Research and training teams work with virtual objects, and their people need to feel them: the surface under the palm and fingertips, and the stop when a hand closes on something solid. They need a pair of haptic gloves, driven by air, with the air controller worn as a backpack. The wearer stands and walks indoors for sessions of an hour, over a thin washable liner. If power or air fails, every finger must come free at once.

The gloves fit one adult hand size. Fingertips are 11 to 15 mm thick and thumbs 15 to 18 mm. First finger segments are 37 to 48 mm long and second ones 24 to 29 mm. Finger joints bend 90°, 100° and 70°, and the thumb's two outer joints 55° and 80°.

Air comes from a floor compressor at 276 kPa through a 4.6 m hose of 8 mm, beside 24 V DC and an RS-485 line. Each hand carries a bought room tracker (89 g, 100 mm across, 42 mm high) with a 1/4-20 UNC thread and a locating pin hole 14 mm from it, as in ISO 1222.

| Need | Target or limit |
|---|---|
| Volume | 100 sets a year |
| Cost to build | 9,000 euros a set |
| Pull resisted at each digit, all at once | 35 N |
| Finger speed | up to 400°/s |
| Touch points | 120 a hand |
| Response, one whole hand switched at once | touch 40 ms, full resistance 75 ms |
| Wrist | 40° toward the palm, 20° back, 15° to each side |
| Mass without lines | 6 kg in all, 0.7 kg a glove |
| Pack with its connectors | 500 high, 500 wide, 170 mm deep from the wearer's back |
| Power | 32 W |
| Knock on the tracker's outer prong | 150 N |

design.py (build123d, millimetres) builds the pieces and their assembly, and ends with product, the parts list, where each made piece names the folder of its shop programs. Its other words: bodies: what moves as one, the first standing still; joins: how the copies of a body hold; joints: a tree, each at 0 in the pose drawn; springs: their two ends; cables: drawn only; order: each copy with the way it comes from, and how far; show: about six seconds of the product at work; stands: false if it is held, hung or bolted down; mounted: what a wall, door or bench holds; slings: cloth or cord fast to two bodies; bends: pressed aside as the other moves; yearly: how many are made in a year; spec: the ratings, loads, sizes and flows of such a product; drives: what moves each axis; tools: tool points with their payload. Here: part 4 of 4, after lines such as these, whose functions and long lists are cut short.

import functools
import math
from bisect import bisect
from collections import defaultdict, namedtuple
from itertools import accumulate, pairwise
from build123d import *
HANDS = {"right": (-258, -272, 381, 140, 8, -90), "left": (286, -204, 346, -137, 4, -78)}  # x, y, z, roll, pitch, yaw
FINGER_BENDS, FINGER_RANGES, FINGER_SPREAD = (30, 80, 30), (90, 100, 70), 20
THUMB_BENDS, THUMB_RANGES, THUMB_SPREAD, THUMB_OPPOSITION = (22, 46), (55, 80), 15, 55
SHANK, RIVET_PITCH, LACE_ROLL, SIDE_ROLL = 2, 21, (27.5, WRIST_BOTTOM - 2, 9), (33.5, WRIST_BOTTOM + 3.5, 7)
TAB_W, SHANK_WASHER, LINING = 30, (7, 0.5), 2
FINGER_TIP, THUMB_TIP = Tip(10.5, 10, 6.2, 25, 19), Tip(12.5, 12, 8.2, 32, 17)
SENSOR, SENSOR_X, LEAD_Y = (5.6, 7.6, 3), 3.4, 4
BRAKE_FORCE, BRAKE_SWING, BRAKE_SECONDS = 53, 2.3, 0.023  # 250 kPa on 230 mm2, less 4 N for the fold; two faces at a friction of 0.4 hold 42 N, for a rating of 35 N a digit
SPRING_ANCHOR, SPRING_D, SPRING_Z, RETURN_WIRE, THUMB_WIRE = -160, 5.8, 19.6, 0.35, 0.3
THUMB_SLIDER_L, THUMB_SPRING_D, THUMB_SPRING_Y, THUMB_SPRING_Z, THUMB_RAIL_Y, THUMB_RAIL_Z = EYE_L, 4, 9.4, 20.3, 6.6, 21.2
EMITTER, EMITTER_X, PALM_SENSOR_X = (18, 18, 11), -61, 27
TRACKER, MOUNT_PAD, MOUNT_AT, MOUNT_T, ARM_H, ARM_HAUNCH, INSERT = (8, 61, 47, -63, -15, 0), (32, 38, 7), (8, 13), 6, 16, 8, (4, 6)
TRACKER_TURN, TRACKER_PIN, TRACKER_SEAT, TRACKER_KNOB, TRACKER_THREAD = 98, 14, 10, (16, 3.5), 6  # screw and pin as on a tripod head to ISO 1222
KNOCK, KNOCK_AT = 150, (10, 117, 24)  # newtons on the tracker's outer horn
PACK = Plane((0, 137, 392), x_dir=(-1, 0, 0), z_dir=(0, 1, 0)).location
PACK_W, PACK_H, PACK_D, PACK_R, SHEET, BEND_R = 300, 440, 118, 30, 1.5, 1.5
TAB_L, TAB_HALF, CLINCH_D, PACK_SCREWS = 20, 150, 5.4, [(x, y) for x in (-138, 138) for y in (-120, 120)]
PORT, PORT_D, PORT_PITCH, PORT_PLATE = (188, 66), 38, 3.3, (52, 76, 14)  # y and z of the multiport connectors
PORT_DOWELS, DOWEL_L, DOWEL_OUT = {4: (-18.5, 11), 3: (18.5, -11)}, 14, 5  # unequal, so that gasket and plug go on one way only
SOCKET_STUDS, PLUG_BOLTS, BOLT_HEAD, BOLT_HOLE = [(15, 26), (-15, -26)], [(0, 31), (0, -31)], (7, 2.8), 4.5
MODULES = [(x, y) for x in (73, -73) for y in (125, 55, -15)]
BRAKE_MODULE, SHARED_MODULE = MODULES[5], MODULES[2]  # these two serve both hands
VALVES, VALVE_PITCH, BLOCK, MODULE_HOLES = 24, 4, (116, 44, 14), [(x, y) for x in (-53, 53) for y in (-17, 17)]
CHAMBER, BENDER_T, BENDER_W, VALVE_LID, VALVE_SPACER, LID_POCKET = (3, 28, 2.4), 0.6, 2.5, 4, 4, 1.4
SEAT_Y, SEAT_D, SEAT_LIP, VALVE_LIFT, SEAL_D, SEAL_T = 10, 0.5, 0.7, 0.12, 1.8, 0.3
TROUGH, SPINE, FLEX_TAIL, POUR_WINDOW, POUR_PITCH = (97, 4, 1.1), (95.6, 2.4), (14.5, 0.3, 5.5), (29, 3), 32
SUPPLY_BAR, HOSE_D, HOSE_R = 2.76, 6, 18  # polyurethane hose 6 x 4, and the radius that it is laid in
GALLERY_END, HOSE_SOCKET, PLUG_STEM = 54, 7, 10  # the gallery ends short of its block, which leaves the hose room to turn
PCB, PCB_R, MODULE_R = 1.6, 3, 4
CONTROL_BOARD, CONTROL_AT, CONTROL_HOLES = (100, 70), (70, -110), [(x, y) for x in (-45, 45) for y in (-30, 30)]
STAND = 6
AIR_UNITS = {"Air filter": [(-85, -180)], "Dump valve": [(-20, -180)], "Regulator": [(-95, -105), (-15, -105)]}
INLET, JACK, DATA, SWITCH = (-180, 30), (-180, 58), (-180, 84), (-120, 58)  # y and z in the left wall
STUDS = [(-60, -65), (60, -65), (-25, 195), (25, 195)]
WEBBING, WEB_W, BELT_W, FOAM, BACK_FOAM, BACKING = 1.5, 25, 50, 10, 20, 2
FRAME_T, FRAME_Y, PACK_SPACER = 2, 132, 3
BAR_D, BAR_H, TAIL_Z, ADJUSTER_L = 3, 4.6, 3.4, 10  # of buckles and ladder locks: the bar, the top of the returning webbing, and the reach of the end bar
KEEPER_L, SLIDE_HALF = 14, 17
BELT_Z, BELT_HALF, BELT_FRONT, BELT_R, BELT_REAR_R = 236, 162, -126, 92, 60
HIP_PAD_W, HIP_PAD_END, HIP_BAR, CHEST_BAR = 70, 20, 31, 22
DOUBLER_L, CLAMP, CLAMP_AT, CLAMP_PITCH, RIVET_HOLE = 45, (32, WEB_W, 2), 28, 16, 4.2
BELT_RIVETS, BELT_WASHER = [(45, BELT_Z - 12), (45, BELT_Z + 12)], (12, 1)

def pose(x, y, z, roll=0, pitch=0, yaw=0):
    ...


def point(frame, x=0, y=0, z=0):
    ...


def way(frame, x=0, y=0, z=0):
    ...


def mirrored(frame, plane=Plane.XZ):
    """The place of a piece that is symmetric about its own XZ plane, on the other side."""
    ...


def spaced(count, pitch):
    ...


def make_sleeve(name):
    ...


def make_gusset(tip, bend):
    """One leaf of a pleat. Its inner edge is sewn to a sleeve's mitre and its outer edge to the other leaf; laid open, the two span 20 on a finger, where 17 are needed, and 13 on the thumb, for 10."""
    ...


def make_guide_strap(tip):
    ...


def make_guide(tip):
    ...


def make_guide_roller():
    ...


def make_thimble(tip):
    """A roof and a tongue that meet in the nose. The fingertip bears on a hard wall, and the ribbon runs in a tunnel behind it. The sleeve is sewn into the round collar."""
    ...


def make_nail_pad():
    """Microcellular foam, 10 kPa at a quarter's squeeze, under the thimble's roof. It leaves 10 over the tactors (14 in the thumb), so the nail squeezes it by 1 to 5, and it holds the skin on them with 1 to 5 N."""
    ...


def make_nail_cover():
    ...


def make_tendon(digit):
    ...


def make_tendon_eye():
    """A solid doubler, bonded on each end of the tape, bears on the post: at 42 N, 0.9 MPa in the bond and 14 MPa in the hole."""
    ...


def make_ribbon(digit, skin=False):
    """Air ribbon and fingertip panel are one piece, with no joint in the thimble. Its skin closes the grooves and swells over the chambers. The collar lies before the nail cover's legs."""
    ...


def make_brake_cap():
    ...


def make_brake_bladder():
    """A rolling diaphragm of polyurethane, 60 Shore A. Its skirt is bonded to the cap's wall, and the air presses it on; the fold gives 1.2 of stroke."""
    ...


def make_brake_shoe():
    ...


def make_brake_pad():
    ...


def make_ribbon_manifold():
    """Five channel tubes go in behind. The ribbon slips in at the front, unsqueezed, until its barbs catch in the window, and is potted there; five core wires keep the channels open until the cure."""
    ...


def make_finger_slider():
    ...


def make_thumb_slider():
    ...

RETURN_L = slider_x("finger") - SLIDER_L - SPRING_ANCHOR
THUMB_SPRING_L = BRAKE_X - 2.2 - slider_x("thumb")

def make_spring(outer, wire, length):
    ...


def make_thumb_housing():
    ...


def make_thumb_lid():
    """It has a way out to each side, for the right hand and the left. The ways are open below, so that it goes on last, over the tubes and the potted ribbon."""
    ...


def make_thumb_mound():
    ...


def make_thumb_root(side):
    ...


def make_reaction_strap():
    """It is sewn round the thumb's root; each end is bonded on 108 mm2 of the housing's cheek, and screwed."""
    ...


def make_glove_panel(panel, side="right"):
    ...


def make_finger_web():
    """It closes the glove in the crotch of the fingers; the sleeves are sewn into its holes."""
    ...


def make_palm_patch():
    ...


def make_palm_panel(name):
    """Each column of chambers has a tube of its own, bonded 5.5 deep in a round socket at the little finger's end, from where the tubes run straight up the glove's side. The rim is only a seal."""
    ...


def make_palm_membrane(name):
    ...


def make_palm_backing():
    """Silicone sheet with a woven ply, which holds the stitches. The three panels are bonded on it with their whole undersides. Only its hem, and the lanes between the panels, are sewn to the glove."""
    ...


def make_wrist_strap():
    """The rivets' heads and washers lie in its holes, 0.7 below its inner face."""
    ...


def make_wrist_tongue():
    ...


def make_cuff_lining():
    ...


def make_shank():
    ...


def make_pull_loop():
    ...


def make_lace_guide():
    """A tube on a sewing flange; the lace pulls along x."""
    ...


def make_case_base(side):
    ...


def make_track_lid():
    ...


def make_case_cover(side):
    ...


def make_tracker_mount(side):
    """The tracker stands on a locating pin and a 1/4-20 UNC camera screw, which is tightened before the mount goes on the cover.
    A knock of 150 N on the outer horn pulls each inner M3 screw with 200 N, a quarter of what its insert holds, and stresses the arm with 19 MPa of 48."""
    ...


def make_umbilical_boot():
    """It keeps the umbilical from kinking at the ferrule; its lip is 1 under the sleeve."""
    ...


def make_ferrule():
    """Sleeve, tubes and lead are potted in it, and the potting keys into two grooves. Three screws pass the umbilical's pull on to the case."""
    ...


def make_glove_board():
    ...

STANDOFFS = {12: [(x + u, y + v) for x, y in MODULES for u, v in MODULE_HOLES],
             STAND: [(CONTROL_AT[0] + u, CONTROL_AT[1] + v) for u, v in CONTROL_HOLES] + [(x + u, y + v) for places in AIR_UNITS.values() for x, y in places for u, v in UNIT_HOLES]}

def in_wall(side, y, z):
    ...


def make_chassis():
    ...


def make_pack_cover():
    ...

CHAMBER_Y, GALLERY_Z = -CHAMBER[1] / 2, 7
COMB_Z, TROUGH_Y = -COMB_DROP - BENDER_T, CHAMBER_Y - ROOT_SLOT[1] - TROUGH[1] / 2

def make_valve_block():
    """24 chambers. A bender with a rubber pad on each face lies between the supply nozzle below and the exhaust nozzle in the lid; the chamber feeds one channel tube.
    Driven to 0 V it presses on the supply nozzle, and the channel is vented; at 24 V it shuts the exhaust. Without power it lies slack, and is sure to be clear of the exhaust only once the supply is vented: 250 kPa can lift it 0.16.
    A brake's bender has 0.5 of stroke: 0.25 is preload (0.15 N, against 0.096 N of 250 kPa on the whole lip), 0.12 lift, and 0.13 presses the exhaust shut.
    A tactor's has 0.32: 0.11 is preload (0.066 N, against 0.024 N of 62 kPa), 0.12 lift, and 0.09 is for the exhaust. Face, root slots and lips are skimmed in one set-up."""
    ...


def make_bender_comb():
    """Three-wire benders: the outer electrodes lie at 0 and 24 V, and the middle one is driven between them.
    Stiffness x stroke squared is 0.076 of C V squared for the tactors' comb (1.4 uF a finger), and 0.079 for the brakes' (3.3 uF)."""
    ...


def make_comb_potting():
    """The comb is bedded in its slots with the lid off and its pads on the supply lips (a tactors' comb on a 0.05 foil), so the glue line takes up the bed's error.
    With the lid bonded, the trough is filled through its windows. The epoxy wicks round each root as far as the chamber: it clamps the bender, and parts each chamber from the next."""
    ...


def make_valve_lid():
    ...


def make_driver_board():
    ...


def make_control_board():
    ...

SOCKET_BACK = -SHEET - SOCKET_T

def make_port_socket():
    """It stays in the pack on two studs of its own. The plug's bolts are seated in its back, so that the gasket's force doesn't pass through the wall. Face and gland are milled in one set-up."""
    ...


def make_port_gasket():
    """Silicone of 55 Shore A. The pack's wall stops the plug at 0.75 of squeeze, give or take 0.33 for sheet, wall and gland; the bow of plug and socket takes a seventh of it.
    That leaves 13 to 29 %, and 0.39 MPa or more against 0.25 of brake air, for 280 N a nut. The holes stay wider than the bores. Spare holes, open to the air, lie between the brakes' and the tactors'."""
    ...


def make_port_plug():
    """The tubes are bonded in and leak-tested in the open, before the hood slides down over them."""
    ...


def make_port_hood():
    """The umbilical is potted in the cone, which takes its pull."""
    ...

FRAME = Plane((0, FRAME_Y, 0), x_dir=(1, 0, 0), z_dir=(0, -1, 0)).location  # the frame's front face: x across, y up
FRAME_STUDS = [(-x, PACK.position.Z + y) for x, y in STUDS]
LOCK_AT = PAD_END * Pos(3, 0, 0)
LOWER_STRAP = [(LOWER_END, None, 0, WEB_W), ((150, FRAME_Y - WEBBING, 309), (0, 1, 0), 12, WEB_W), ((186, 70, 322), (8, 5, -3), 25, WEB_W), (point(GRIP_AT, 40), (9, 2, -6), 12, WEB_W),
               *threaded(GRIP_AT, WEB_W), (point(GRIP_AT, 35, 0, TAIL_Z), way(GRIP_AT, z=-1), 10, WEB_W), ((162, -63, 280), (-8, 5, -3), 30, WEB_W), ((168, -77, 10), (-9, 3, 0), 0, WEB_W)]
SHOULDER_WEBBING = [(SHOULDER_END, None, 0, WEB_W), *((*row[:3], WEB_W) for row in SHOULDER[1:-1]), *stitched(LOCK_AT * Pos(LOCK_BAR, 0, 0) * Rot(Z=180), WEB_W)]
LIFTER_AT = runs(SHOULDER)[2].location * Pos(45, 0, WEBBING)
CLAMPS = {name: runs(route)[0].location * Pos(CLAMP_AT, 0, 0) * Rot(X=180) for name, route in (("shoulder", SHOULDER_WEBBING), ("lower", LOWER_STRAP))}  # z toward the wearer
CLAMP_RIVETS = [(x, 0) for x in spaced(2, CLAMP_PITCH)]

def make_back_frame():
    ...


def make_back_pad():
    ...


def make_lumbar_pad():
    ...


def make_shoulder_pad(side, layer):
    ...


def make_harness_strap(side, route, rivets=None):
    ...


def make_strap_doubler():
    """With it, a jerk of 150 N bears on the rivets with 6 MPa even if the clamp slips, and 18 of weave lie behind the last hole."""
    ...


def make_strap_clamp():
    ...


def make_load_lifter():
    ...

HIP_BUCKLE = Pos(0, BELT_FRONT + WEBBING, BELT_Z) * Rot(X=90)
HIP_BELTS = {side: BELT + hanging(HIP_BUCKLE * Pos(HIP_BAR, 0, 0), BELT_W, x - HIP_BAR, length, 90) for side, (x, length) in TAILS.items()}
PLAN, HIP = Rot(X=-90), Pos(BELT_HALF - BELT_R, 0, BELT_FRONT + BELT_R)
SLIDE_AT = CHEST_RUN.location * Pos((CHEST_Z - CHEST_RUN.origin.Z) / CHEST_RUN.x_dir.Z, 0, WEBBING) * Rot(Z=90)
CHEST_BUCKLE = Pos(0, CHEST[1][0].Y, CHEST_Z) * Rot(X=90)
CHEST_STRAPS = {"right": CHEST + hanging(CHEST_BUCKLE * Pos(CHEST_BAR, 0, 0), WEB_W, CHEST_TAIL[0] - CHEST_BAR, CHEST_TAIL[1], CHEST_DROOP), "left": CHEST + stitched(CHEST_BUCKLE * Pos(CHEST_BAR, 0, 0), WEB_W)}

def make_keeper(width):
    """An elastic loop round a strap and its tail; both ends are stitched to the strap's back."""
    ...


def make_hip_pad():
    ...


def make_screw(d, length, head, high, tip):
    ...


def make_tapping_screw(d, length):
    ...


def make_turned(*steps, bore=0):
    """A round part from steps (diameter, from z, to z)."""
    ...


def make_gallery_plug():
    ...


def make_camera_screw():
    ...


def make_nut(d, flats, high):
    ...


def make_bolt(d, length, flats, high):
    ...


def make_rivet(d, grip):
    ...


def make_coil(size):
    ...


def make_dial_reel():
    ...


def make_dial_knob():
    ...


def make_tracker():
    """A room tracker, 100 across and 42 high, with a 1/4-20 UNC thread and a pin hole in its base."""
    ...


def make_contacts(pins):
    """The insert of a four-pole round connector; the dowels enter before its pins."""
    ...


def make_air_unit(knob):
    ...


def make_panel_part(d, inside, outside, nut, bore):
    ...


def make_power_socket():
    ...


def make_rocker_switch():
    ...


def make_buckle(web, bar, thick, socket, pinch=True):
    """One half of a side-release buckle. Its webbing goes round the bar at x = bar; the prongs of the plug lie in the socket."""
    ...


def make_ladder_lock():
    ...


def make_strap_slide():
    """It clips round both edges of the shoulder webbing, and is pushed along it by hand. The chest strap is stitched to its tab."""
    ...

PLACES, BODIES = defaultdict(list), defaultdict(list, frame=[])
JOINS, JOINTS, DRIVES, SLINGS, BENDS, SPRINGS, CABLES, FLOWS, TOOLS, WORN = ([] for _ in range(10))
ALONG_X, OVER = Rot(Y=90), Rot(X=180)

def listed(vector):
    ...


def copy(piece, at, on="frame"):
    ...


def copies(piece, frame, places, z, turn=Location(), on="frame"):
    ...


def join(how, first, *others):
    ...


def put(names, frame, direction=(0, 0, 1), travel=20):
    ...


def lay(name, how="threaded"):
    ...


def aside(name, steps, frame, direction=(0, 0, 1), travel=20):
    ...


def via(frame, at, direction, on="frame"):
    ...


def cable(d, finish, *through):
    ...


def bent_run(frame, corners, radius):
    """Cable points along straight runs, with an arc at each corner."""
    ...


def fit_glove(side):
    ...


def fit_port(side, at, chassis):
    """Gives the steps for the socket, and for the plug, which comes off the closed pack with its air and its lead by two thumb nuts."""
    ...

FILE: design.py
def fit_pack():
    chassis = copy("Chassis", PACK)
    standoffs = copies("Valve standoff", PACK, STANDOFFS[12], 0) + copies("Standoff", PACK, STANDOFFS[STAND], 0)
    studs, nuts = copies("Frame stud", PACK, STUDS, SHEET, OVER), copies("Cover nut", PACK, PACK_SCREWS, PACK_D - SHEET, OVER)
    join("press", chassis, *standoffs, *studs, *nuts)
    steps = [put(chassis, PACK), put(standoffs, PACK, (0, 0, -1)), put(studs, PACK), put(nuts, PACK, (0, 0, -1), 5)]
    top = SHEET + BLOCK[2] + VALVE_LID + VALVE_SPACER
    face = SHEET + BLOCK[2]
    blocks, lids, pottings, drivers = (copies(piece, PACK, MODULES, z) for piece, z in (("Valve block", SHEET), ("Valve lid", face), ("Comb potting", face), ("Driver board", top)))
    combs = [copy("Brake bender comb" if module == BRAKE_MODULE else "Bender comb", PACK * Pos(*module, face + COMB_Z)) for module in MODULES]
    for block, comb, lid, potting in zip(blocks, combs, lids, pottings):  # a bonded module, leak-tested from chamber to chamber before it is plumbed; to change one, its tubes are cut and spliced
        join("glue", block, comb, lid)
        join("glue", potting, block, comb, lid)
    gallery = lambda module, x: (module[0] + x, module[1] + SEAT_Y, SHEET + GALLERY_Z)
    last = copy("Gallery plug", PACK * Pos(gallery(MODULES[0], BLOCK[0] / 2)) * ALONG_X)
    join("glue", blocks[0], last)
    steps += [put(blocks, PACK), put(last, PACK, (1, 0, 0), PLUG_STEM + 1), put(combs, PACK), put(lids, PACK), *(lay(potting, "poured") for potting in pottings), put(drivers, PACK),
              put(copies("Valve screw", PACK, STANDOFFS[12], top + PCB), PACK)]
    control = PACK * Pos(*CONTROL_AT, STAND)
    units = [unit for name, places in AIR_UNITS.items() for unit in copies(name, PACK, places, STAND)]
    screws = copies("Pack screw", control, CONTROL_HOLES, PCB) + copies("Unit screw", PACK, STANDOFFS[STAND][4:], STAND + 3)
    fittings = copies("Silencer", PACK * Pos(0, 15, 0), AIR_UNITS["Dump valve"], STAND + 24, Rot(X=-90)) + copies("Relief valve", PACK * Pos(0, 15, 0), AIR_UNITS["Regulator"], STAND + 24, Rot(X=-90)) + copies("Pressure switch", PACK * Pos(0, 15, 0), AIR_UNITS["Air filter"], STAND + 24, Rot(X=-90))
    steps += [put([copy("Control board", control), *units], PACK), put(screws, PACK), put(fittings, PACK, (0, 1, 0), 8)]
    wall = {name: PACK * in_wall("left", *at) for name, at in (("Air inlet", INLET), ("Power socket", JACK), ("Data socket", DATA), ("Power switch", SWITCH))}
    ports = [copy(name, at) for name, at in wall.items()]
    port_nuts = [copy(f"{name} nut", wall[name] * Pos(0, 0, -SHEET) * OVER) for name in list(wall)[:3]]
    join("snap", chassis, ports[3])
    steps += [put(ports, wall["Air inlet"], travel=30), put(port_nuts, wall["Air inlet"], (0, 0, -1), 20)]
    plugs = []
    for side in HANDS:
        at = PACK * in_wall(side, *PORT)
        fixed, plugged = fit_port(side, at, chassis)
        steps, plugs = steps + fixed, plugs + plugged
        s = 1 if side == "right" else -1
        own = [m for m in MODULES if m[0] * s > 0]
        for (x, y), d, lane, high, port in ((own[0], 9, 76, 56, (-9, -8)), (own[1], 9, 86, 66, (-9, 8)), (SHARED_MODULE, 6, 96, 76, (9, -8)), (BRAKE_MODULE, 4.2, 106, 86, (9, 8))):  # 20, 20, 7 and 5 channel tubes
            x += 0 if d == 9 else s * 20
            cable(d, "clear plastic", via(PACK, (x, y - BLOCK[1] / 2, SHEET + GALLERY_Z), (0, -1, 0)), via(PACK, (x, y - 35, 26), (0, 0, 1)), via(PACK, ((x + s * lane) / 2, y + 10, high), (s * lane - x, 70, 10)), via(at, (*port, SOCKET_BACK), (0, 0, 1)))
        for k, (x, y) in enumerate(own):
            cable(3, "grey plastic", via(PACK, (x - 52, y, top + PCB + 4), (0, 0, 1)), via(PACK, (x - 48, y - 35, top + 22), (0, -1, 0)), via(PACK, (x - 43, y - 70, top + PCB + 4) if k < 2 else (CONTROL_AT[0] - 9 + 10 * s, CONTROL_AT[1] + 29, STAND + PCB + 4), (0, 0, -1)))
            for u in spaced(3, 6):  # the flex tail: 24 drive tracks, with two of ground at one edge and two of 24 V at the other
                cable(FLEX_TAIL[1], "#c8862a plastic", via(PACK, (x + u, y + TROUGH_Y, face + COMB_Z + FLEX_TAIL[2]), (0, 0, 1)), via(PACK, (x + u, y - 21, top - 1.6), (0, -1, 0)),
                      via(PACK, (x + u, y - 25, top + 0.5), (0, 0, 1)), via(PACK, (x + u, y - 19, top + PCB + 1), (0, 1, 0)))
    # One line of hose: inlet, filter, dump valve, brake regulator, the brakes' block, tactor regulator, the other five blocks, plug.
    (strainer,), (dump,), (brakes, tactors) = AIR_UNITS.values()
    hose = lambda *corners: cable(HOSE_D, "blue plastic", *bent_run(PACK, corners, HOSE_R))
    air = lambda unit, x: (unit[0] + x, unit[1], STAND + 16)
    at_unit = lambda unit, end: (air(unit, end * 20), air(unit, end * (22 + HOSE_R)))  # a mouth, and the corner before it
    at_block = lambda module, end: (gallery(module, end * GALLERY_END), gallery(module, end * (GALLERY_END + HOSE_R)))
    loop = lambda start, end, *lanes: hose(*start, *((corner[0], y, z) for (_, corner), (y, z) in zip((start, end), lanes)), *end[::-1])
    low, over = SHEET + GALLERY_Z, 45
    cable(HOSE_D, "blue plastic", via(wall["Air inlet"], (0, 0, -16), (0, 0, -1)), via(PACK, air(strainer, -20), (1, 0, 0)))
    hose(air(strainer, 20), air(dump, -20))
    loop(at_unit(dump, 1), at_unit(brakes, -1), (-143, over), (-143, over))
    loop(at_unit(brakes, 1), at_block(BRAKE_MODULE, -1), (-62, low), (-62, low))
    loop(at_block(BRAKE_MODULE, 1), at_unit(tactors, -1), (-50, low), (-70, over))
    loop(at_unit(tactors, 1), at_block(SHARED_MODULE, -1), (-70, 22), (-40, 24))
    for first, second, end in ((MODULES[2], MODULES[1], 1), (MODULES[4], MODULES[3], -1)):
        loop(at_block(first, end), at_block(second, end))
    hose(gallery(MODULES[1], -GALLERY_END), gallery(MODULES[4], GALLERY_END))
    hose(gallery(MODULES[3], GALLERY_END), gallery(MODULES[0], -GALLERY_END))
    on_board = lambda x, y: via(control, (x, y, PCB + 4), (0, 0, -1))
    cable(3, "red plastic", via(wall["Power socket"], (0, 0, -13), (0, 0, -1)), via(PACK, (-120, -150, 58), (0, 1, 0)), via(wall["Power switch"], (0, 0, -17), (0, 0, 1)))
    cable(3, "red plastic", via(wall["Power switch"], (3, 0, -17), (0, 0, -1)), via(PACK, (-60, -135, 84), (1, 0, 0)), on_board(-45, -12))
    cable(4, "grey plastic", via(wall["Data socket"], (0, 0, -14), (0, 0, -1)), via(PACK, (-20, -170, 80), (1, 0, 0)), on_board(-10, -30))
    cable(2.5, "red plastic", via(PACK, (dump[0] + 11, dump[1], STAND + 50), (1, 0, 0)), via(PACK, (45, -175, 50), (1, 0, 0)), on_board(25, -30))
    cable(2.5, "black rubber", via(PACK, (strainer[0], strainer[1] + 35, STAND + 24), (0, 1, 0)), via(PACK, (-50, -133, 30), (1, 0, 0)), via(PACK, (8, -133, 28), (1, 0, 0)), on_board(-28, -30))  # pressure switch
    for name, d, x, mouth in (("Air inlet", 8, 0, 20), ("Power socket", 4, 6, 2), ("Data socket", 4, 10, 12)):  # the tether, 4.6 m to the compressor and the computer; only its start is drawn
        cable(d, "#202022 rubber", via(wall[name], (0, 0, mouth), (0, 0, 1)), via(Location(), (222 + x, 120 + x, 120), (0, -0.6, -1)), via(Location(), (212 + x, 40 + x, d / 2), (0, -0.3, -1)))
    steps += [put(copy("Pack cover", PACK * Rot(Z=90)), PACK, travel=125), put(copies("Pack cover screw", PACK, PACK_SCREWS, PACK_D + SHEET), PACK), *plugs, put(copies("Frame spacer", PACK, STUDS, -PACK_SPACER), PACK, (0, 0, -1))]
    return [*aside("pack", steps, PACK), put(copies("Thumb nut", FRAME, FRAME_STUDS, 0), FRAME)]


def fit_harness():
    frame, pad, lumbar = copy("Back frame", FRAME), copy("Back pad", FRAME), copy("Lumbar pad", FRAME * Pos(0, BELT_Z, WEBBING))
    join("glue", frame, pad)
    WORN.append(frame)
    hip = {"left": copy("Hip buckle socket", HIP_BUCKLE), "right": copy("Hip buckle plug", HIP_BUCKLE * Rot(Z=180))}
    chest = {"left": copy("Chest buckle socket", CHEST_BUCKLE), "right": copy("Chest buckle plug", CHEST_BUCKLE * Rot(Z=180))}
    steps, late = [put(frame, FRAME), put(pad, FRAME), put(list(hip.values()), HIP_BUCKLE), put(list(chest.values()), CHEST_BUCKLE)], []
    for side, s in (("left", 1), ("right", -1)):
        place = lambda at: at if s > 0 else mirrored(at, Plane.YZ)
        beside = lambda buckle, bar: buckle * Pos(s * (bar + ADJUSTER_L + 1 + KEEPER_L / 2), 0, 0) * Rot(Z=90)
        webbing, lower, belt, chest_strap, cover, foam, backing = (copy(f"{side.title()} {name}", Location()) for name in ("shoulder webbing", "lower strap", "hip belt", "chest strap", "pad cover", "pad foam", "pad backing"))
        lock, lifter, slide = copy("Ladder lock", place(LOCK_AT)), copy("Load lifter", place(LIFTER_AT)), copy("Strap slide", place(SLIDE_AT))
        hip_pad, keeper = copy("Hip pad", Pos(0, 0, BELT_Z) * Rot(Y=0 if s > 0 else 180) * PLAN), copy("Belt keeper", beside(HIP_BUCKLE, HIP_BAR))
        ends, belt_holes = [place(at) for at in CLAMPS.values()], [(s * x, z) for x, z in BELT_RIVETS]
        doublers, clamps = [copy("Strap doubler", at * Pos(DOUBLER_L / 2 - CLAMP_AT, 0, 0)) for at in ends], [copy("Strap clamp", at * Pos(0, 0, WEBBING)) for at in ends]
        washers = copies("Belt washer", FRAME, belt_holes, WEBBING)
        rivets = [rivet for at in ends for rivet in copies("Frame rivet", at, CLAMP_RIVETS, WEBBING + CLAMP[2])] + copies("Belt rivet", FRAME, belt_holes, WEBBING + BELT_WASHER[1])
        for end, doubler in zip((webbing, lower), doublers):
            join("sew", end, doubler)
        join("sew", webbing, cover, lifter, lock)  # by bar tacks, with 70 left free for the slide
        join("glue", foam, cover, backing)
        # Lower straps, belts and the right chest strap are each one length with their tail, and only threaded: pulling a tail tightens them.
        if side == "left":
            join("sew", chest_strap, chest[side])
        join("clamp", slide, webbing)
        join("sew", chest_strap, slide)
        join("sew", belt, keeper)
        join("glue", belt, hip_pad, lumbar)
        steps += [put([lock, slide], place(SLIDE_AT), travel=10), lay(webbing), lay(lower), lay(belt), put(doublers, FRAME), put(clamps + washers, FRAME), put(rivets, FRAME, travel=12),
                  lay(chest_strap), put(lifter, place(LIFTER_AT)), lay(keeper, "wound")]
        late += [lay(cover), lay(foam), lay(backing), lay(hip_pad)]
    keeper = copy("Chest strap keeper", beside(CHEST_BUCKLE, CHEST_BAR))
    join("sew", chest_strap, keeper)
    return [*steps, *late, lay(keeper, "wound"), put(lumbar, FRAME)]


ORDER = [*fit_harness(), *fit_pack(), *fit_glove("right"), *fit_glove("left")]


def grip(finger, thumb):
    """The tendons follow."""
    move = {}
    for entry in JOINTS:
        _, digit, axis = entry["name"].split()
        if axis in ("knuckle", "middle", "end", "tendon"):
            share = thumb if digit == "thumb" else finger
            move[entry["name"]] = round(abs(share) * entry["range"][share > 0], 1)
    return move


def spread(angle):
    shares = {"thumb": 1, "index": 1, "middle": 0.3, "ring": -0.3, "little": -1}
    return {f"{side} {digit} spread": angle * share for side in HANDS for digit, share in shares.items()}


def opposed(angle):
    return {f"{side} thumb opposition": angle for side in HANDS}


def wrists(flexion, deviation):
    return {f"{side} wrist {axis}": angle for side in HANDS for axis, angle in (("flexion", flexion), ("deviation", deviation))}


def brakes(swing):
    return {drive["joint"]: swing for drive in DRIVES}


def placed(name, piece):
    return [at * piece for at in PLACES[name]]


if __name__ == "__main__":
    assembly = Compound(children=[
        *placed("Thimble", make_thimble(FINGER_TIP)),  # Thimble
        *placed("Thumb thimble", make_thimble(THUMB_TIP)),  # Thumb thimble
        *placed("Nail cover", make_nail_cover()),  # Nail cover
        *placed("Nail pad", make_nail_pad()),  # Nail pad
        *placed("Coil sensor", make_coil(SENSOR)),  # Coil sensor
        *placed("Fingertip screw", make_tapping_screw(1.6, 8)),  # Fingertip screw
        *placed("Tendon guide", make_guide(FINGER_TIP)),  # Tendon guide
        *placed("Thumb tendon guide", make_guide(THUMB_TIP)),  # Thumb tendon guide
        *placed("Guide roller", make_guide_roller()),  # Guide roller
        *placed("Guide strap", make_guide_strap(FINGER_TIP)),  # Guide strap
        *placed("Thumb guide strap", make_guide_strap(THUMB_TIP)),  # Thumb guide strap
        *placed("Guide screw", make_tapping_screw(2, 12)),  # Guide screw
        *placed("Index first sleeve", make_sleeve("Index first sleeve")),  # Index first sleeve
        *placed("Short first sleeve", make_sleeve("Short first sleeve")),  # Short first sleeve
        *placed("Short second sleeve", make_sleeve("Short second sleeve")),  # Short second sleeve
        *placed("Medium first sleeve", make_sleeve("Medium first sleeve")),  # Medium first sleeve
        *placed("Medium second sleeve", make_sleeve("Medium second sleeve")),  # Medium second sleeve
        *placed("Long first sleeve", make_sleeve("Long first sleeve")),  # Long first sleeve
        *placed("Long second sleeve", make_sleeve("Long second sleeve")),  # Long second sleeve
        *placed("Tip sleeve", make_sleeve("Tip sleeve")),  # Tip sleeve
        *placed("Thumb first sleeve", make_sleeve("Thumb first sleeve")),  # Thumb first sleeve
        *placed("Thumb tip sleeve", make_sleeve("Thumb tip sleeve")),  # Thumb tip sleeve
        *placed("Finger gusset", make_gusset(FINGER_TIP, FINGER_BENDS[1])),  # Finger gusset
        *placed("Thumb gusset", make_gusset(THUMB_TIP, THUMB_BENDS[1])),  # Thumb gusset
        *placed("Tendon eye", make_tendon_eye()),  # Tendon eye
        *placed("Short tendon", make_tendon("short")),  # Short tendon
        *placed("Short ribbon", make_ribbon("short")),  # Short ribbon
        *placed("Short ribbon skin", make_ribbon("short", skin=True)),  # Short ribbon skin
        *placed("Medium tendon", make_tendon("medium")),  # Medium tendon
        *placed("Medium ribbon", make_ribbon("medium")),  # Medium ribbon
        *placed("Medium ribbon skin", make_ribbon("medium", skin=True)),  # Medium ribbon skin
        *placed("Long tendon", make_tendon("long")),  # Long tendon
        *placed("Long ribbon", make_ribbon("long")),  # Long ribbon
        *placed("Long ribbon skin", make_ribbon("long", skin=True)),  # Long ribbon skin
        *placed("Thumb tendon", make_tendon("thumb")),  # Thumb tendon
        *placed("Thumb ribbon", make_ribbon("thumb")),  # Thumb ribbon
        *placed("Thumb ribbon skin", make_ribbon("thumb", skin=True)),  # Thumb ribbon skin
        *placed("Brake cap", make_brake_cap()),  # Brake cap
        *placed("Brake bladder", make_brake_bladder()),  # Brake bladder
        *placed("Brake shoe", make_brake_shoe()),  # Brake shoe
        *placed("Brake pad", make_brake_pad()),  # Brake pad
        *placed("Brake screw", make_tapping_screw(2, 8)),  # Brake screw
        *placed("Ribbon manifold", make_ribbon_manifold()),  # Ribbon manifold
        *placed("Finger slider", make_finger_slider()),  # Finger slider
        *placed("Return spring", make_spring(SPRING_D, RETURN_WIRE, RETURN_L)),  # Return spring
        *placed("Thumb slider", make_thumb_slider()),  # Thumb slider
        *placed("Thumb spring", make_spring(THUMB_SPRING_D, THUMB_WIRE, THUMB_SPRING_L)),  # Thumb spring
        *placed("Thumb housing", make_thumb_housing()),  # Thumb housing
        *placed("Thumb housing lid", make_thumb_lid()),  # Thumb housing lid
        *placed("Thumb mound", make_thumb_mound()),  # Thumb mound
        *placed("Reaction strap", make_reaction_strap()),  # Reaction strap
        *placed("Strap screw", make_tapping_screw(2, 8)),  # Strap screw
        *placed("Right thumb root", make_thumb_root("right")),  # Right thumb root
        *placed("Right glove palm", make_glove_panel("palm", "right")),  # Right glove palm
        *placed("Right knuckle panel", make_glove_panel("knuckle", "right")),  # Right knuckle panel
        *placed("Right case cover", make_case_cover("right")),  # Right case cover
        *placed("Right tracker mount", make_tracker_mount("right")),  # Right tracker mount
        *placed("Left thumb root", make_thumb_root("left")),  # Left thumb root
        *placed("Left glove palm", make_glove_panel("palm", "left")),  # Left glove palm
        *placed("Left knuckle panel", make_glove_panel("knuckle", "left")),  # Left knuckle panel
        *placed("Left case cover", make_case_cover("left")),  # Left case cover
        *placed("Left tracker mount", make_tracker_mount("left")),  # Left tracker mount
        *placed("Glove back", make_glove_panel("back")),  # Glove back
        *placed("Finger web", make_finger_web()),  # Finger web
        *placed("Wrist gusset", make_glove_panel("wrist")),  # Wrist gusset
        *placed("Palm strap", make_glove_panel("strap")),  # Palm strap
        *placed("Palm patch", make_palm_patch()),  # Palm patch
        *placed("Palm backing", make_palm_backing()),  # Palm backing
        *placed("Finger base panel", make_palm_panel("Finger base")),  # Finger base panel
        *placed("Finger base membrane", make_palm_membrane("Finger base")),  # Finger base membrane
        *placed("Palm mound panel", make_palm_panel("Palm mound")),  # Palm mound panel
        *placed("Palm mound membrane", make_palm_membrane("Palm mound")),  # Palm mound membrane
        *placed("Wrist strap", make_wrist_strap()),  # Wrist strap
        *placed("Wrist tongue", make_wrist_tongue()),  # Wrist tongue
        *placed("Shank", make_shank()),  # Shank
        *placed("Pull loop", make_pull_loop()),  # Pull loop
        *placed("Shank rivet", make_rivet(3, SHANK + WEBBING + SHANK_WASHER[1])),  # Shank rivet
        *placed("Shank washer", make_turned((SHANK_WASHER[0], 0, SHANK_WASHER[1]), bore=3.2)),  # Shank washer
        *placed("Cuff lining", make_cuff_lining()),  # Cuff lining
        *placed("Lace guide", make_lace_guide()),  # Lace guide
        *placed("Right case base", make_case_base("right")),  # Right case base
        *placed("Left case base", make_case_base("left")),  # Left case base
        *placed("Track lid", make_track_lid()),  # Track lid
        *placed("Glove board", make_glove_board()),  # Glove board
        *placed("Board screw", make_tapping_screw(2, 12)),  # Board screw
        *placed("Cover screw", make_tapping_screw(2.2, 9.5)),  # Cover screw
        *placed("Field emitter", make_coil(EMITTER)),  # Field emitter
        *placed("Dial reel", make_dial_reel()),  # Dial reel
        *placed("Dial knob", make_dial_knob()),  # Dial knob
        *placed("Room tracker", make_tracker()),  # Room tracker
        *placed("Tracker screw", make_camera_screw()),  # Tracker screw
        *placed("Mount insert", make_turned((INSERT[0], -INSERT[1], 0), bore=3)),  # Mount insert
        *placed("Mount screw", make_screw(3, 10, 5.7, 1.65, 0.36)),  # Mount screw
        *placed("Umbilical boot", make_umbilical_boot()),  # Umbilical boot
        *placed("Umbilical ferrule", make_ferrule()),  # Umbilical ferrule
        *placed("Chassis", make_chassis()),  # Chassis
        *placed("Pack cover", make_pack_cover()),  # Pack cover
        *placed("Valve standoff", make_turned((4.2, 0, 12), bore=3)),  # Valve standoff
        *placed("Standoff", make_turned((4.2, 0, STAND), bore=3)),  # Standoff
        *placed("Frame stud", make_turned((4, 0, 16))),  # Frame stud
        *placed("Cover nut", make_turned((CLINCH_D, -0.9, 0), (7.9, 0, 2), bore=4)),  # Cover nut
        *placed("Pack cover screw", make_screw(4, 8, 7.6, 2.2, 0.48)),  # Pack cover screw
        *placed("Valve block", make_valve_block()),  # Valve block
        *placed("Bender comb", make_bender_comb()),  # Bender comb
        *placed("Brake bender comb", make_bender_comb()),  # Brake bender comb
        *placed("Comb potting", make_comb_potting()),  # Comb potting
        *placed("Gallery plug", make_gallery_plug()),  # Gallery plug
        *placed("Valve lid", make_valve_lid()),  # Valve lid
        *placed("Driver board", make_driver_board()),  # Driver board
        *placed("Control board", make_control_board()),  # Control board
        *placed("Valve screw", make_screw(3, 20, 5.7, 1.65, 0.36)),  # Valve screw
        *placed("Pack screw", make_screw(3, 6, 5.7, 1.65, 0.36)),  # Pack screw
        *placed("Unit screw", make_screw(3, 8, 5.7, 1.65, 0.36)),  # Unit screw
        *placed("Air filter", make_air_unit(knob=True)),  # Air filter
        *placed("Dump valve", make_air_unit(knob=False)),  # Dump valve
        *placed("Regulator", make_air_unit(knob=True)),  # Regulator
        *placed("Silencer", make_turned((5, -4, 0), (9, 0, 16))),  # Silencer
        *placed("Relief valve", make_turned((5, -4, 0), (10, 0, 6), (8, 6, 18))),  # Relief valve
        *placed("Pressure switch", make_turned((5, -4, 0), (12, 0, 20))),  # Pressure switch
        *placed("Air inlet", make_panel_part(14, 16, 20, 19, HOSE_D)),  # Air inlet
        *placed("Air inlet nut", make_nut(14, 19, 4)),  # Air inlet nut
        *placed("Power socket", make_power_socket()),  # Power socket
        *placed("Power socket nut", make_nut(8, 11, 2)),  # Power socket nut
        *placed("Data socket", make_panel_part(12, 14, 12, 16, 6)),  # Data socket
        *placed("Data socket nut", make_nut(12, 16, 3)),  # Data socket nut
        *placed("Power switch", make_rocker_switch()),  # Power switch
        *placed("Multiport socket", make_port_socket()),  # Multiport socket
        *placed("Multiport gasket", make_port_gasket()),  # Multiport gasket
        *placed("Multiport plug", make_port_plug()),  # Multiport plug
        *placed("Multiport hood", make_port_hood()),  # Multiport hood
        *placed("Contact socket", make_contacts(pins=False)),  # Contact socket
        *placed("Contact plug", make_contacts(pins=True)),  # Contact plug
        *placed("Large dowel", make_turned((4, 0, DOWEL_L))),  # Large dowel
        *placed("Small dowel", make_turned((3, 0, DOWEL_L))),  # Small dowel
        *placed("Port stud", make_turned((4, 0, 25))),  # Port stud
        *placed("Port bolt", make_bolt(4, 40, *BOLT_HEAD)),  # Port bolt
        *placed("Socket nut", make_nut(4, 7, 3.2)),  # Socket nut
        *placed("Frame spacer", make_turned((12, 0, PACK_SPACER), bore=4.3)),  # Frame spacer
        *placed("Thumb nut", make_turned((8, 0, 5.2), (16, 5.2, 9.2), bore=4)),  # Thumb nut
        *placed("Back frame", make_back_frame()),  # Back frame
        *placed("Back pad", make_back_pad()),  # Back pad
        *placed("Lumbar pad", make_lumbar_pad()),  # Lumbar pad
        *placed("Strap doubler", make_strap_doubler()),  # Strap doubler
        *placed("Strap clamp", make_strap_clamp()),  # Strap clamp
        *placed("Frame rivet", make_rivet(4, FRAME_T + 2 * WEBBING + CLAMP[2])),  # Frame rivet
        *placed("Belt washer", make_turned((BELT_WASHER[0], 0, BELT_WASHER[1]), bore=4.3)),  # Belt washer
        *placed("Belt rivet", make_rivet(4, FRAME_T + WEBBING + BELT_WASHER[1])),  # Belt rivet
        *placed("Right pad cover", make_shoulder_pad("right", "cover")),  # Right pad cover
        *placed("Right pad foam", make_shoulder_pad("right", "foam")),  # Right pad foam
        *placed("Right pad backing", make_shoulder_pad("right", "backing")),  # Right pad backing
        *placed("Right shoulder webbing", make_harness_strap("right", SHOULDER_WEBBING, "shoulder")),  # Right shoulder webbing
        *placed("Right lower strap", make_harness_strap("right", LOWER_STRAP, "lower")),  # Right lower strap
        *placed("Right hip belt", make_harness_strap("right", HIP_BELTS["right"], "belt")),  # Right hip belt
        *placed("Right chest strap", make_harness_strap("right", CHEST_STRAPS["right"])),  # Right chest strap
        *placed("Left pad cover", make_shoulder_pad("left", "cover")),  # Left pad cover
        *placed("Left pad foam", make_shoulder_pad("left", "foam")),  # Left pad foam
        *placed("Left pad backing", make_shoulder_pad("left", "backing")),  # Left pad backing
        *placed("Left shoulder webbing", make_harness_strap("left", SHOULDER_WEBBING, "shoulder")),  # Left shoulder webbing
        *placed("Left lower strap", make_harness_strap("left", LOWER_STRAP, "lower")),  # Left lower strap
        *placed("Left hip belt", make_harness_strap("left", HIP_BELTS["left"], "belt")),  # Left hip belt
        *placed("Left chest strap", make_harness_strap("left", CHEST_STRAPS["left"])),  # Left chest strap
        *placed("Load lifter", make_load_lifter()),  # Load lifter
        *placed("Belt keeper", make_keeper(BELT_W)),  # Belt keeper
        *placed("Chest strap keeper", make_keeper(WEB_W)),  # Chest strap keeper
        *placed("Hip pad", make_hip_pad()),  # Hip pad
        *placed("Hip buckle socket", make_buckle(BELT_W, HIP_BAR, 12, socket=True)),  # Hip buckle socket
        *placed("Hip buckle plug", make_buckle(BELT_W, HIP_BAR, 12, socket=False)),  # Hip buckle plug
        *placed("Chest buckle socket", make_buckle(WEB_W, CHEST_BAR, 9, socket=True, pinch=False)),  # Chest buckle socket
        *placed("Chest buckle plug", make_buckle(WEB_W, CHEST_BAR, 9, socket=False)),  # Chest buckle plug
        *placed("Ladder lock", make_ladder_lock()),  # Ladder lock
        *placed("Strap slide", make_strap_slide()),  # Strap slide
    ])


def made(material, finish, **more):
    return {"material": material, "finish": finish, **more}


def bought(name, finish=None, material=None, grams=None, **more):
    return {"bought": name, **{key: value for key, value in (("finish", finish), ("material", material), ("grams", grams)) if value}, **more}


def thread(male, d, pitch, z0, z1):
    return {"male": male, "d": d, "pitch": pitch, "from": [0, 0, z0], "to": [0, 0, z1]}


SHELL, CLOTH_BLACK, WEB, SKIN, TEAL = "#2b2a2c plastic", "#242325 fabric", "#1e1e20 fabric", "#363638 rubber", "#3fa27c fabric"
M5_PORT = {"male": False, "d": 5, "pitch": 0.8, "from": [0, 15, 24], "to": [0, 9, 24]}
PIECES = {
    "Thimble": made("PA12", SHELL),
    "Thumb thimble": made("PA12", SHELL),
    "Nail cover": made("PA12", SHELL),
    "Nail pad": made("foam", CLOTH_BLACK),
    "Coil sensor": bought("potted three-axis receiver coil sensor 6 x 8 x 3", "dark grey plastic", "ABS", 0.4),
    "Fingertip screw": bought("TAPPING 1.6x8", "stainless steel", "stainless steel 304"),
    "Tendon guide": made("PA12", SHELL),
    "Thumb tendon guide": made("PA12", SHELL),
    "Guide roller": made("acetal (POM)", "black plastic"),
    "Guide strap": made("fabric", WEB),
    "Thumb guide strap": made("fabric", WEB),
    "Guide screw": bought("TAPPING 2x12", "stainless steel", "stainless steel 304"),
    "Index first sleeve": made("fabric", CLOTH_BLACK),
    "Short first sleeve": made("fabric", CLOTH_BLACK),
    "Short second sleeve": made("fabric", CLOTH_BLACK),
    "Medium first sleeve": made("fabric", CLOTH_BLACK),
    "Medium second sleeve": made("fabric", CLOTH_BLACK),
    "Long first sleeve": made("fabric", CLOTH_BLACK),
    "Long second sleeve": made("fabric", CLOTH_BLACK),
    "Tip sleeve": made("fabric", CLOTH_BLACK),
    "Thumb first sleeve": made("fabric", CLOTH_BLACK),
    "Thumb tip sleeve": made("fabric", CLOTH_BLACK),
    "Finger gusset": made("fabric", CLOTH_BLACK),
    "Thumb gusset": made("fabric", CLOTH_BLACK),
    "Tendon eye": made("PC", "black plastic"),
    "Short tendon": made("fabric", "#3a3a3d fabric"),
    "Short ribbon": made("silicone", SKIN),
    "Short ribbon skin": made("silicone", SKIN),
    "Medium tendon": made("fabric", "#3a3a3d fabric"),
    "Medium ribbon": made("silicone", SKIN),
    "Medium ribbon skin": made("silicone", SKIN),
    "Long tendon": made("fabric", "#3a3a3d fabric"),
    "Long ribbon": made("silicone", SKIN),
    "Long ribbon skin": made("silicone", SKIN),
    "Thumb tendon": made("fabric", "#3a3a3d fabric"),
    "Thumb ribbon": made("silicone", SKIN),
    "Thumb ribbon skin": made("silicone", SKIN),
    "Brake cap": made("PA12", SHELL),
    "Brake bladder": made("TPU", "black rubber"),
    "Brake shoe": made("rubber NBR", "black rubber"),
    "Brake pad": made("rubber NBR", "black rubber"),
    "Brake screw": bought("TAPPING 2x8"),
    "Ribbon manifold": made("resin", "grey plastic"),
    "Finger slider": made("PA12", "white plastic"),
    "Return spring": made("stainless steel 304", "stainless steel"),
    "Thumb slider": made("PA12", "white plastic"),
    "Thumb spring": made("spring steel", "steel"),
    "Thumb housing": made("PA12", SHELL),
    "Thumb housing lid": made("PA12", SHELL),
    "Thumb mound": made("fabric", CLOTH_BLACK),
    "Reaction strap": made("fabric", WEB),
    "Strap screw": bought("TAPPING 2x8", "blackened steel"),
    "Right thumb root": made("fabric", CLOTH_BLACK),
    "Right glove palm": made("fabric", CLOTH_BLACK),
    "Right knuckle panel": made("fabric", CLOTH_BLACK),

    "Right case cover": made("PA12", SHELL),
    "Right tracker mount": made("PA12", SHELL),
    "Left thumb root": made("fabric", CLOTH_BLACK),
    "Left glove palm": made("fabric", CLOTH_BLACK),
    "Left knuckle panel": made("fabric", CLOTH_BLACK),
    "Left case cover": made("PA12", SHELL),
    "Left tracker mount": made("PA12", SHELL),
    "Glove back": made("fabric", CLOTH_BLACK),
    "Finger web": made("fabric", CLOTH_BLACK),
    "Wrist gusset": made("fabric", CLOTH_BLACK),
    "Palm strap": made("fabric", WEB),
    "Palm patch": made("fabric", WEB),
    "Palm backing": made("silicone", SKIN),
    "Finger base panel": made("silicone", SKIN),
    "Finger base membrane": made("silicone", SKIN),
    "Palm mound panel": made("silicone", SKIN),
    "Palm mound membrane": made("silicone", SKIN),
    "Wrist strap": made("fabric", CLOTH_BLACK),
    "Wrist tongue": made("fabric", CLOTH_BLACK),
    "Shank": made("PA12", SHELL),
    "Pull loop": made("fabric", WEB),
    "Shank rivet": bought("RIVET 3x4", "blackened steel", "stainless steel 304"),
    "Shank washer": bought("ISO7089 M3", "stainless steel", "stainless steel 304"),
    "Cuff lining": made("fabric", CLOTH_BLACK),
    "Lace guide": made("PA12", SHELL),
    "Right case base": made("PA12", SHELL),
    "Left case base": made("PA12", SHELL),
    "Track lid": made("PA12", SHELL),
    "Glove board": made("FR4", "green plastic"),
    "Board screw": bought("TAPPING 2x12"),
    "Cover screw": bought("TAPPING 2.2x9.5", "blackened steel"),
    "Field emitter": bought("potted three-axis emitter coil 18 x 18 x 11", "dark grey plastic", "ABS", 9),
    "Dial reel": bought("lacing dial with ratchet, 30 mm", SHELL, "PA6"),
    "Dial knob": bought("lacing dial with ratchet, 30 mm", SHELL, "PA6"),
    "Room tracker": bought("optical room tracker with its own cell and radio, 100 x 42", SHELL, "ABS", 89, threads=[thread(False, 6.35, 1.27, 0, 8)]),
    "Tracker screw": bought("camera thumb screw 1/4-20 UNC x 16, knurled head 16 x 3.5", "black paint", "brass C360", threads=[thread(True, 6.35, 1.27, 0, -TRACKER_SEAT - TRACKER_THREAD)]),
    "Mount insert": bought("INSERT M3x6"),
    "Mount screw": bought("ISO7380 M3x10", "blackened steel"),
    "Umbilical boot": made("rubber CR", "#202022 rubber"),
    "Umbilical ferrule": made("PA12", SHELL),
    "Chassis": made("aluminium 5052-H32", "black paint"),
    "Pack cover": made("aluminium 5052-H32", "black paint"),
    "Valve standoff": bought("STANDOFF M3x12"),
    "Standoff": bought("STANDOFF M3x6"),
    "Frame stud": bought("STUD M4x16"),
    "Cover nut": bought("CLINCH M4"),
    "Pack cover screw": bought("ISO7380 M4x8", "blackened steel"),
    "Valve block": made("resin", "grey plastic"),
    "Bender comb": bought("three-wire multilayer piezo bender comb, 24 fingers of 0.6 N/mm and 1.4 uF at 4 mm, 0.16 mm each way at 24 V, with FKM sealing pads and flex tail", "brass", "ceramic", 10),
    "Brake bender comb": bought("three-wire multilayer piezo bender comb, 24 fingers of 0.6 N/mm and 3.3 uF at 4 mm, 0.25 mm each way at 24 V, with FKM sealing pads and flex tail", "brass", "ceramic", 10),
    "Comb potting": bought("two-part epoxy potting compound, 1 ml", "black plastic", "resin", 1),
    "Gallery plug": bought("blanking plug for 6 mm tube", "white plastic", "PA6"),
    "Valve lid": made("resin", "grey plastic"),
    "Driver board": made("FR4", "green plastic"),
    "Control board": made("FR4", "green plastic"),
    "Valve screw": bought("ISO7380 M3x20"),
    "Pack screw": bought("ISO7380 M3x6"),
    "Unit screw": bought("ISO7380 M3x8"),
    "Air filter": bought("miniature air filter 5 um with bowl and M5 port, 6 mm push-in fittings", "light grey plastic", "PC", 45, threads=[M5_PORT]),
    "Dump valve": bought("3/2 solenoid dump valve 24 V 2 W, vents without power, 6 mm push-in fittings", "dark grey plastic", "aluminium 6061-T6", 130, threads=[M5_PORT]),
    "Regulator": bought("miniature precision air regulator 20 to 400 kPa, 6 mm push-in fittings", "light grey plastic", "aluminium 6061-T6", 120, threads=[M5_PORT]),
    "Silencer": bought("sintered silencer M5", "brass", "brass C360", threads=[thread(True, 5, 0.8, 0, -4)]),
    "Relief valve": bought("adjustable relief valve M5", "brass", "brass C360", threads=[thread(True, 5, 0.8, 0, -4)]),
    "Pressure switch": bought("miniature pressure switch M5, 24 V, opens below 210 kPa", "brass", "brass C360", 15, threads=[thread(True, 5, 0.8, 0, -4)]),
    "Air inlet": bought("bulkhead air coupling plug M14x1 without valve, with self-sealing socket for 8 mm hose, 6 mm push-in behind", "nickel", "brass C360", threads=[thread(True, 14, 1, 0, -16)]),
    "Air inlet nut": bought("panel nut M14x1", "nickel", "brass C360", threads=[thread(False, 14, 1, 0, 4)]),
    "Power socket": bought("JACK 5.5x2.1"),
    "Power socket nut": bought("panel nut M8x1", "nickel", "brass C360", threads=[thread(False, 8, 1, 0, 2)]),
    "Data socket": bought("panel socket M12, 4 poles, RS-485", "nickel", "brass C360", threads=[thread(True, 12, 1, 0, -14)]),
    "Data socket nut": bought("panel nut M12x1", "nickel", "brass C360", threads=[thread(False, 12, 1, 0, 3)]),
    "Power switch": bought("SWITCH rocker"),
    "Multiport socket": made("resin", SHELL),
    "Multiport gasket": made("silicone", "#b5482f rubber"),
    "Multiport plug": made("resin", SHELL),
    "Multiport hood": made("PA12", SHELL),
    "Contact socket": bought("round connector insert, 4 sockets, 3 A, 9 mm", "black plastic", "PA6", 2),
    "Contact plug": bought("round connector insert, 4 pins, 3 A, 9 mm", "black plastic", "PA6", 2),
    "Large dowel": bought("ISO2338 4x14"),
    "Small dowel": bought("ISO2338 3x14"),
    "Port stud": bought("STUD M4x25"),
    "Port bolt": bought("ISO4017 M4x40"),
    "Socket nut": bought("ISO4032 M4"),
    "Frame spacer": bought("nylon spacer 12 x 4.3 x 3", "black plastic", "PA6"),
    "Thumb nut": bought("DIN466 M4", "blackened steel"),
    "Back frame": made("aluminium 5052-H32", "black paint"),
    "Back pad": made("foam", CLOTH_BLACK),
    "Lumbar pad": made("foam", CLOTH_BLACK),
    "Strap doubler": made("fabric", WEB),
    "Strap clamp": made("aluminium 5052-H32", "black paint"),
    "Frame rivet": bought("RIVET 4x7", "blackened steel"),
    "Belt washer": bought("large washer to ISO 7093, 4.3 x 12 x 1", "zinc steel", "mild steel S235"),
    "Belt rivet": bought("RIVET 4x4.5", "blackened steel"),
    "Right pad cover": made("fabric", TEAL),
    "Right pad foam": made("foam", TEAL),
    "Right pad backing": made("fabric", CLOTH_BLACK),
    "Right shoulder webbing": made("fabric", WEB),
    "Right lower strap": made("fabric", WEB),
    "Right hip belt": made("fabric", WEB),
    "Right chest strap": made("fabric", WEB),
    "Left pad cover": made("fabric", TEAL),
    "Left pad foam": made("foam", TEAL),
    "Left pad backing": made("fabric", CLOTH_BLACK),
    "Left shoulder webbing": made("fabric", WEB),
    "Left lower strap": made("fabric", WEB),
    "Left hip belt": made("fabric", WEB),
    "Left chest strap": made("fabric", WEB),
    "Load lifter": made("fabric", WEB),
    "Belt keeper": made("fabric", WEB),
    "Chest strap keeper": made("fabric", WEB),
    "Hip pad": made("foam", TEAL),
    "Hip buckle socket": bought("dual-adjust side-release buckle for 50 mm webbing", SHELL, "acetal (POM)"),
    "Hip buckle plug": bought("dual-adjust side-release buckle for 50 mm webbing", SHELL, "acetal (POM)"),
    "Chest buckle socket": bought("side-release buckle for 25 mm webbing", SHELL, "acetal (POM)"),
    "Chest buckle plug": bought("side-release buckle for 25 mm webbing", SHELL, "acetal (POM)"),
    "Ladder lock": bought("ladder lock for 25 mm webbing", SHELL, "acetal (POM)"),
    "Strap slide": bought("sternum strap slide clip for 25 mm webbing", SHELL, "acetal (POM)"),
}

product = {
    "name": "Pneumatic haptic gloves with backpack air controller",
    "yearly": 100,
    "pieces": {name: entry if "bought" in entry else {"folder": name.lower().replace(" ", "_"), **entry} for name, entry in PIECES.items()},
    "bodies": dict(BODIES),
    "joins": JOINS,
    "joints": JOINTS,
    "drives": DRIVES,
    "tools": TOOLS,  # the fingertips; they resist the wearer, and lift nothing
    "slings": SLINGS,
    "bends": BENDS,
    "springs": SPRINGS,
    # Rails: 24 V DC, 3 A, from the tether through power socket, switch and a 3 A fuse on the control board; 5 V, 0.5 A and 3.3 V, 0.1 A are made from it. With every used channel at 250 Hz it draws 1.3 A.
    # Air: 276 kPa from the tether, through filter and dump valve, to 250 kPa for the brakes' block and on to 62 kPa for the other five; the relief valves open at 290 and 70 kPa.
    # A brake holds or lets go; it never moves a finger.
    # 144 piezo benders: six driver boards with half bridges, 24 V, 240 mA each, three on each grey bus cable from the control board, each with a flex tail to its comb.
    # At 250 Hz a tactor's bender takes 8.4 mA (24 on a board), and a brake's 20 mA (10 on its board).
    # 10 brakes on 10 channels, 254 tactors on 94: 1.6 mm tubes from the valve blocks through multiport connector and umbilical. The other 40 channels are spare, and stay shut.
    # The room tracker has its own cell and radio, and no lead.
    # Dump valve: 24 V, 85 mA, switched by a MOSFET on the control board. The power switch drops it, which vents every brake.
    # A relay on the control board, 24 V, 8 mA, feeds the dump valve and the brakes' driver board. Its coil runs through the pressure switch; at rest it joins their line to 0 V through 47 ohms, which drains the brake benders.
    # Emitter, five fingertip sensors and a palm sensor a hand: the glove board, 5 V, 0.15 A and RS-485 through the umbilical.
    "cables": CABLES,
    "order": ORDER,
    "show": [{"move": grip(-0.75, -0.7), "seconds": 1.1}, {"move": spread(10) | wrists(0, -15), "seconds": 0.6}, {"move": spread(0) | wrists(0, 0), "seconds": 0.5},
             {"move": opposed(40) | wrists(35, 0), "seconds": 0.8}, {"move": opposed(0) | wrists(0, 0), "seconds": 0.7},
             {"move": grip(0, 0), "seconds": 1.1}, {"move": brakes(BRAKE_SWING), "seconds": 0.4}, {"move": brakes(0), "seconds": 0.3}],
    "stands": False,
    "mounted": WORN,  # it is worn: the wearer's back carries the frame, and each forearm a shank
    "spec": {"grams": 5000, "volts": 24, "watts": 32, "flows": FLOWS[:1],
             "loads": [{"in": "Valve lid-1", "bar": SUPPLY_BAR}, {"on": "Room tracker-1", "newtons": KNOCK, "way": listed(way(pose(*HANDS["right"]), z=-1)), "at": listed(point(pose(*HANDS["right"]), *KNOCK_AT))}]},
}
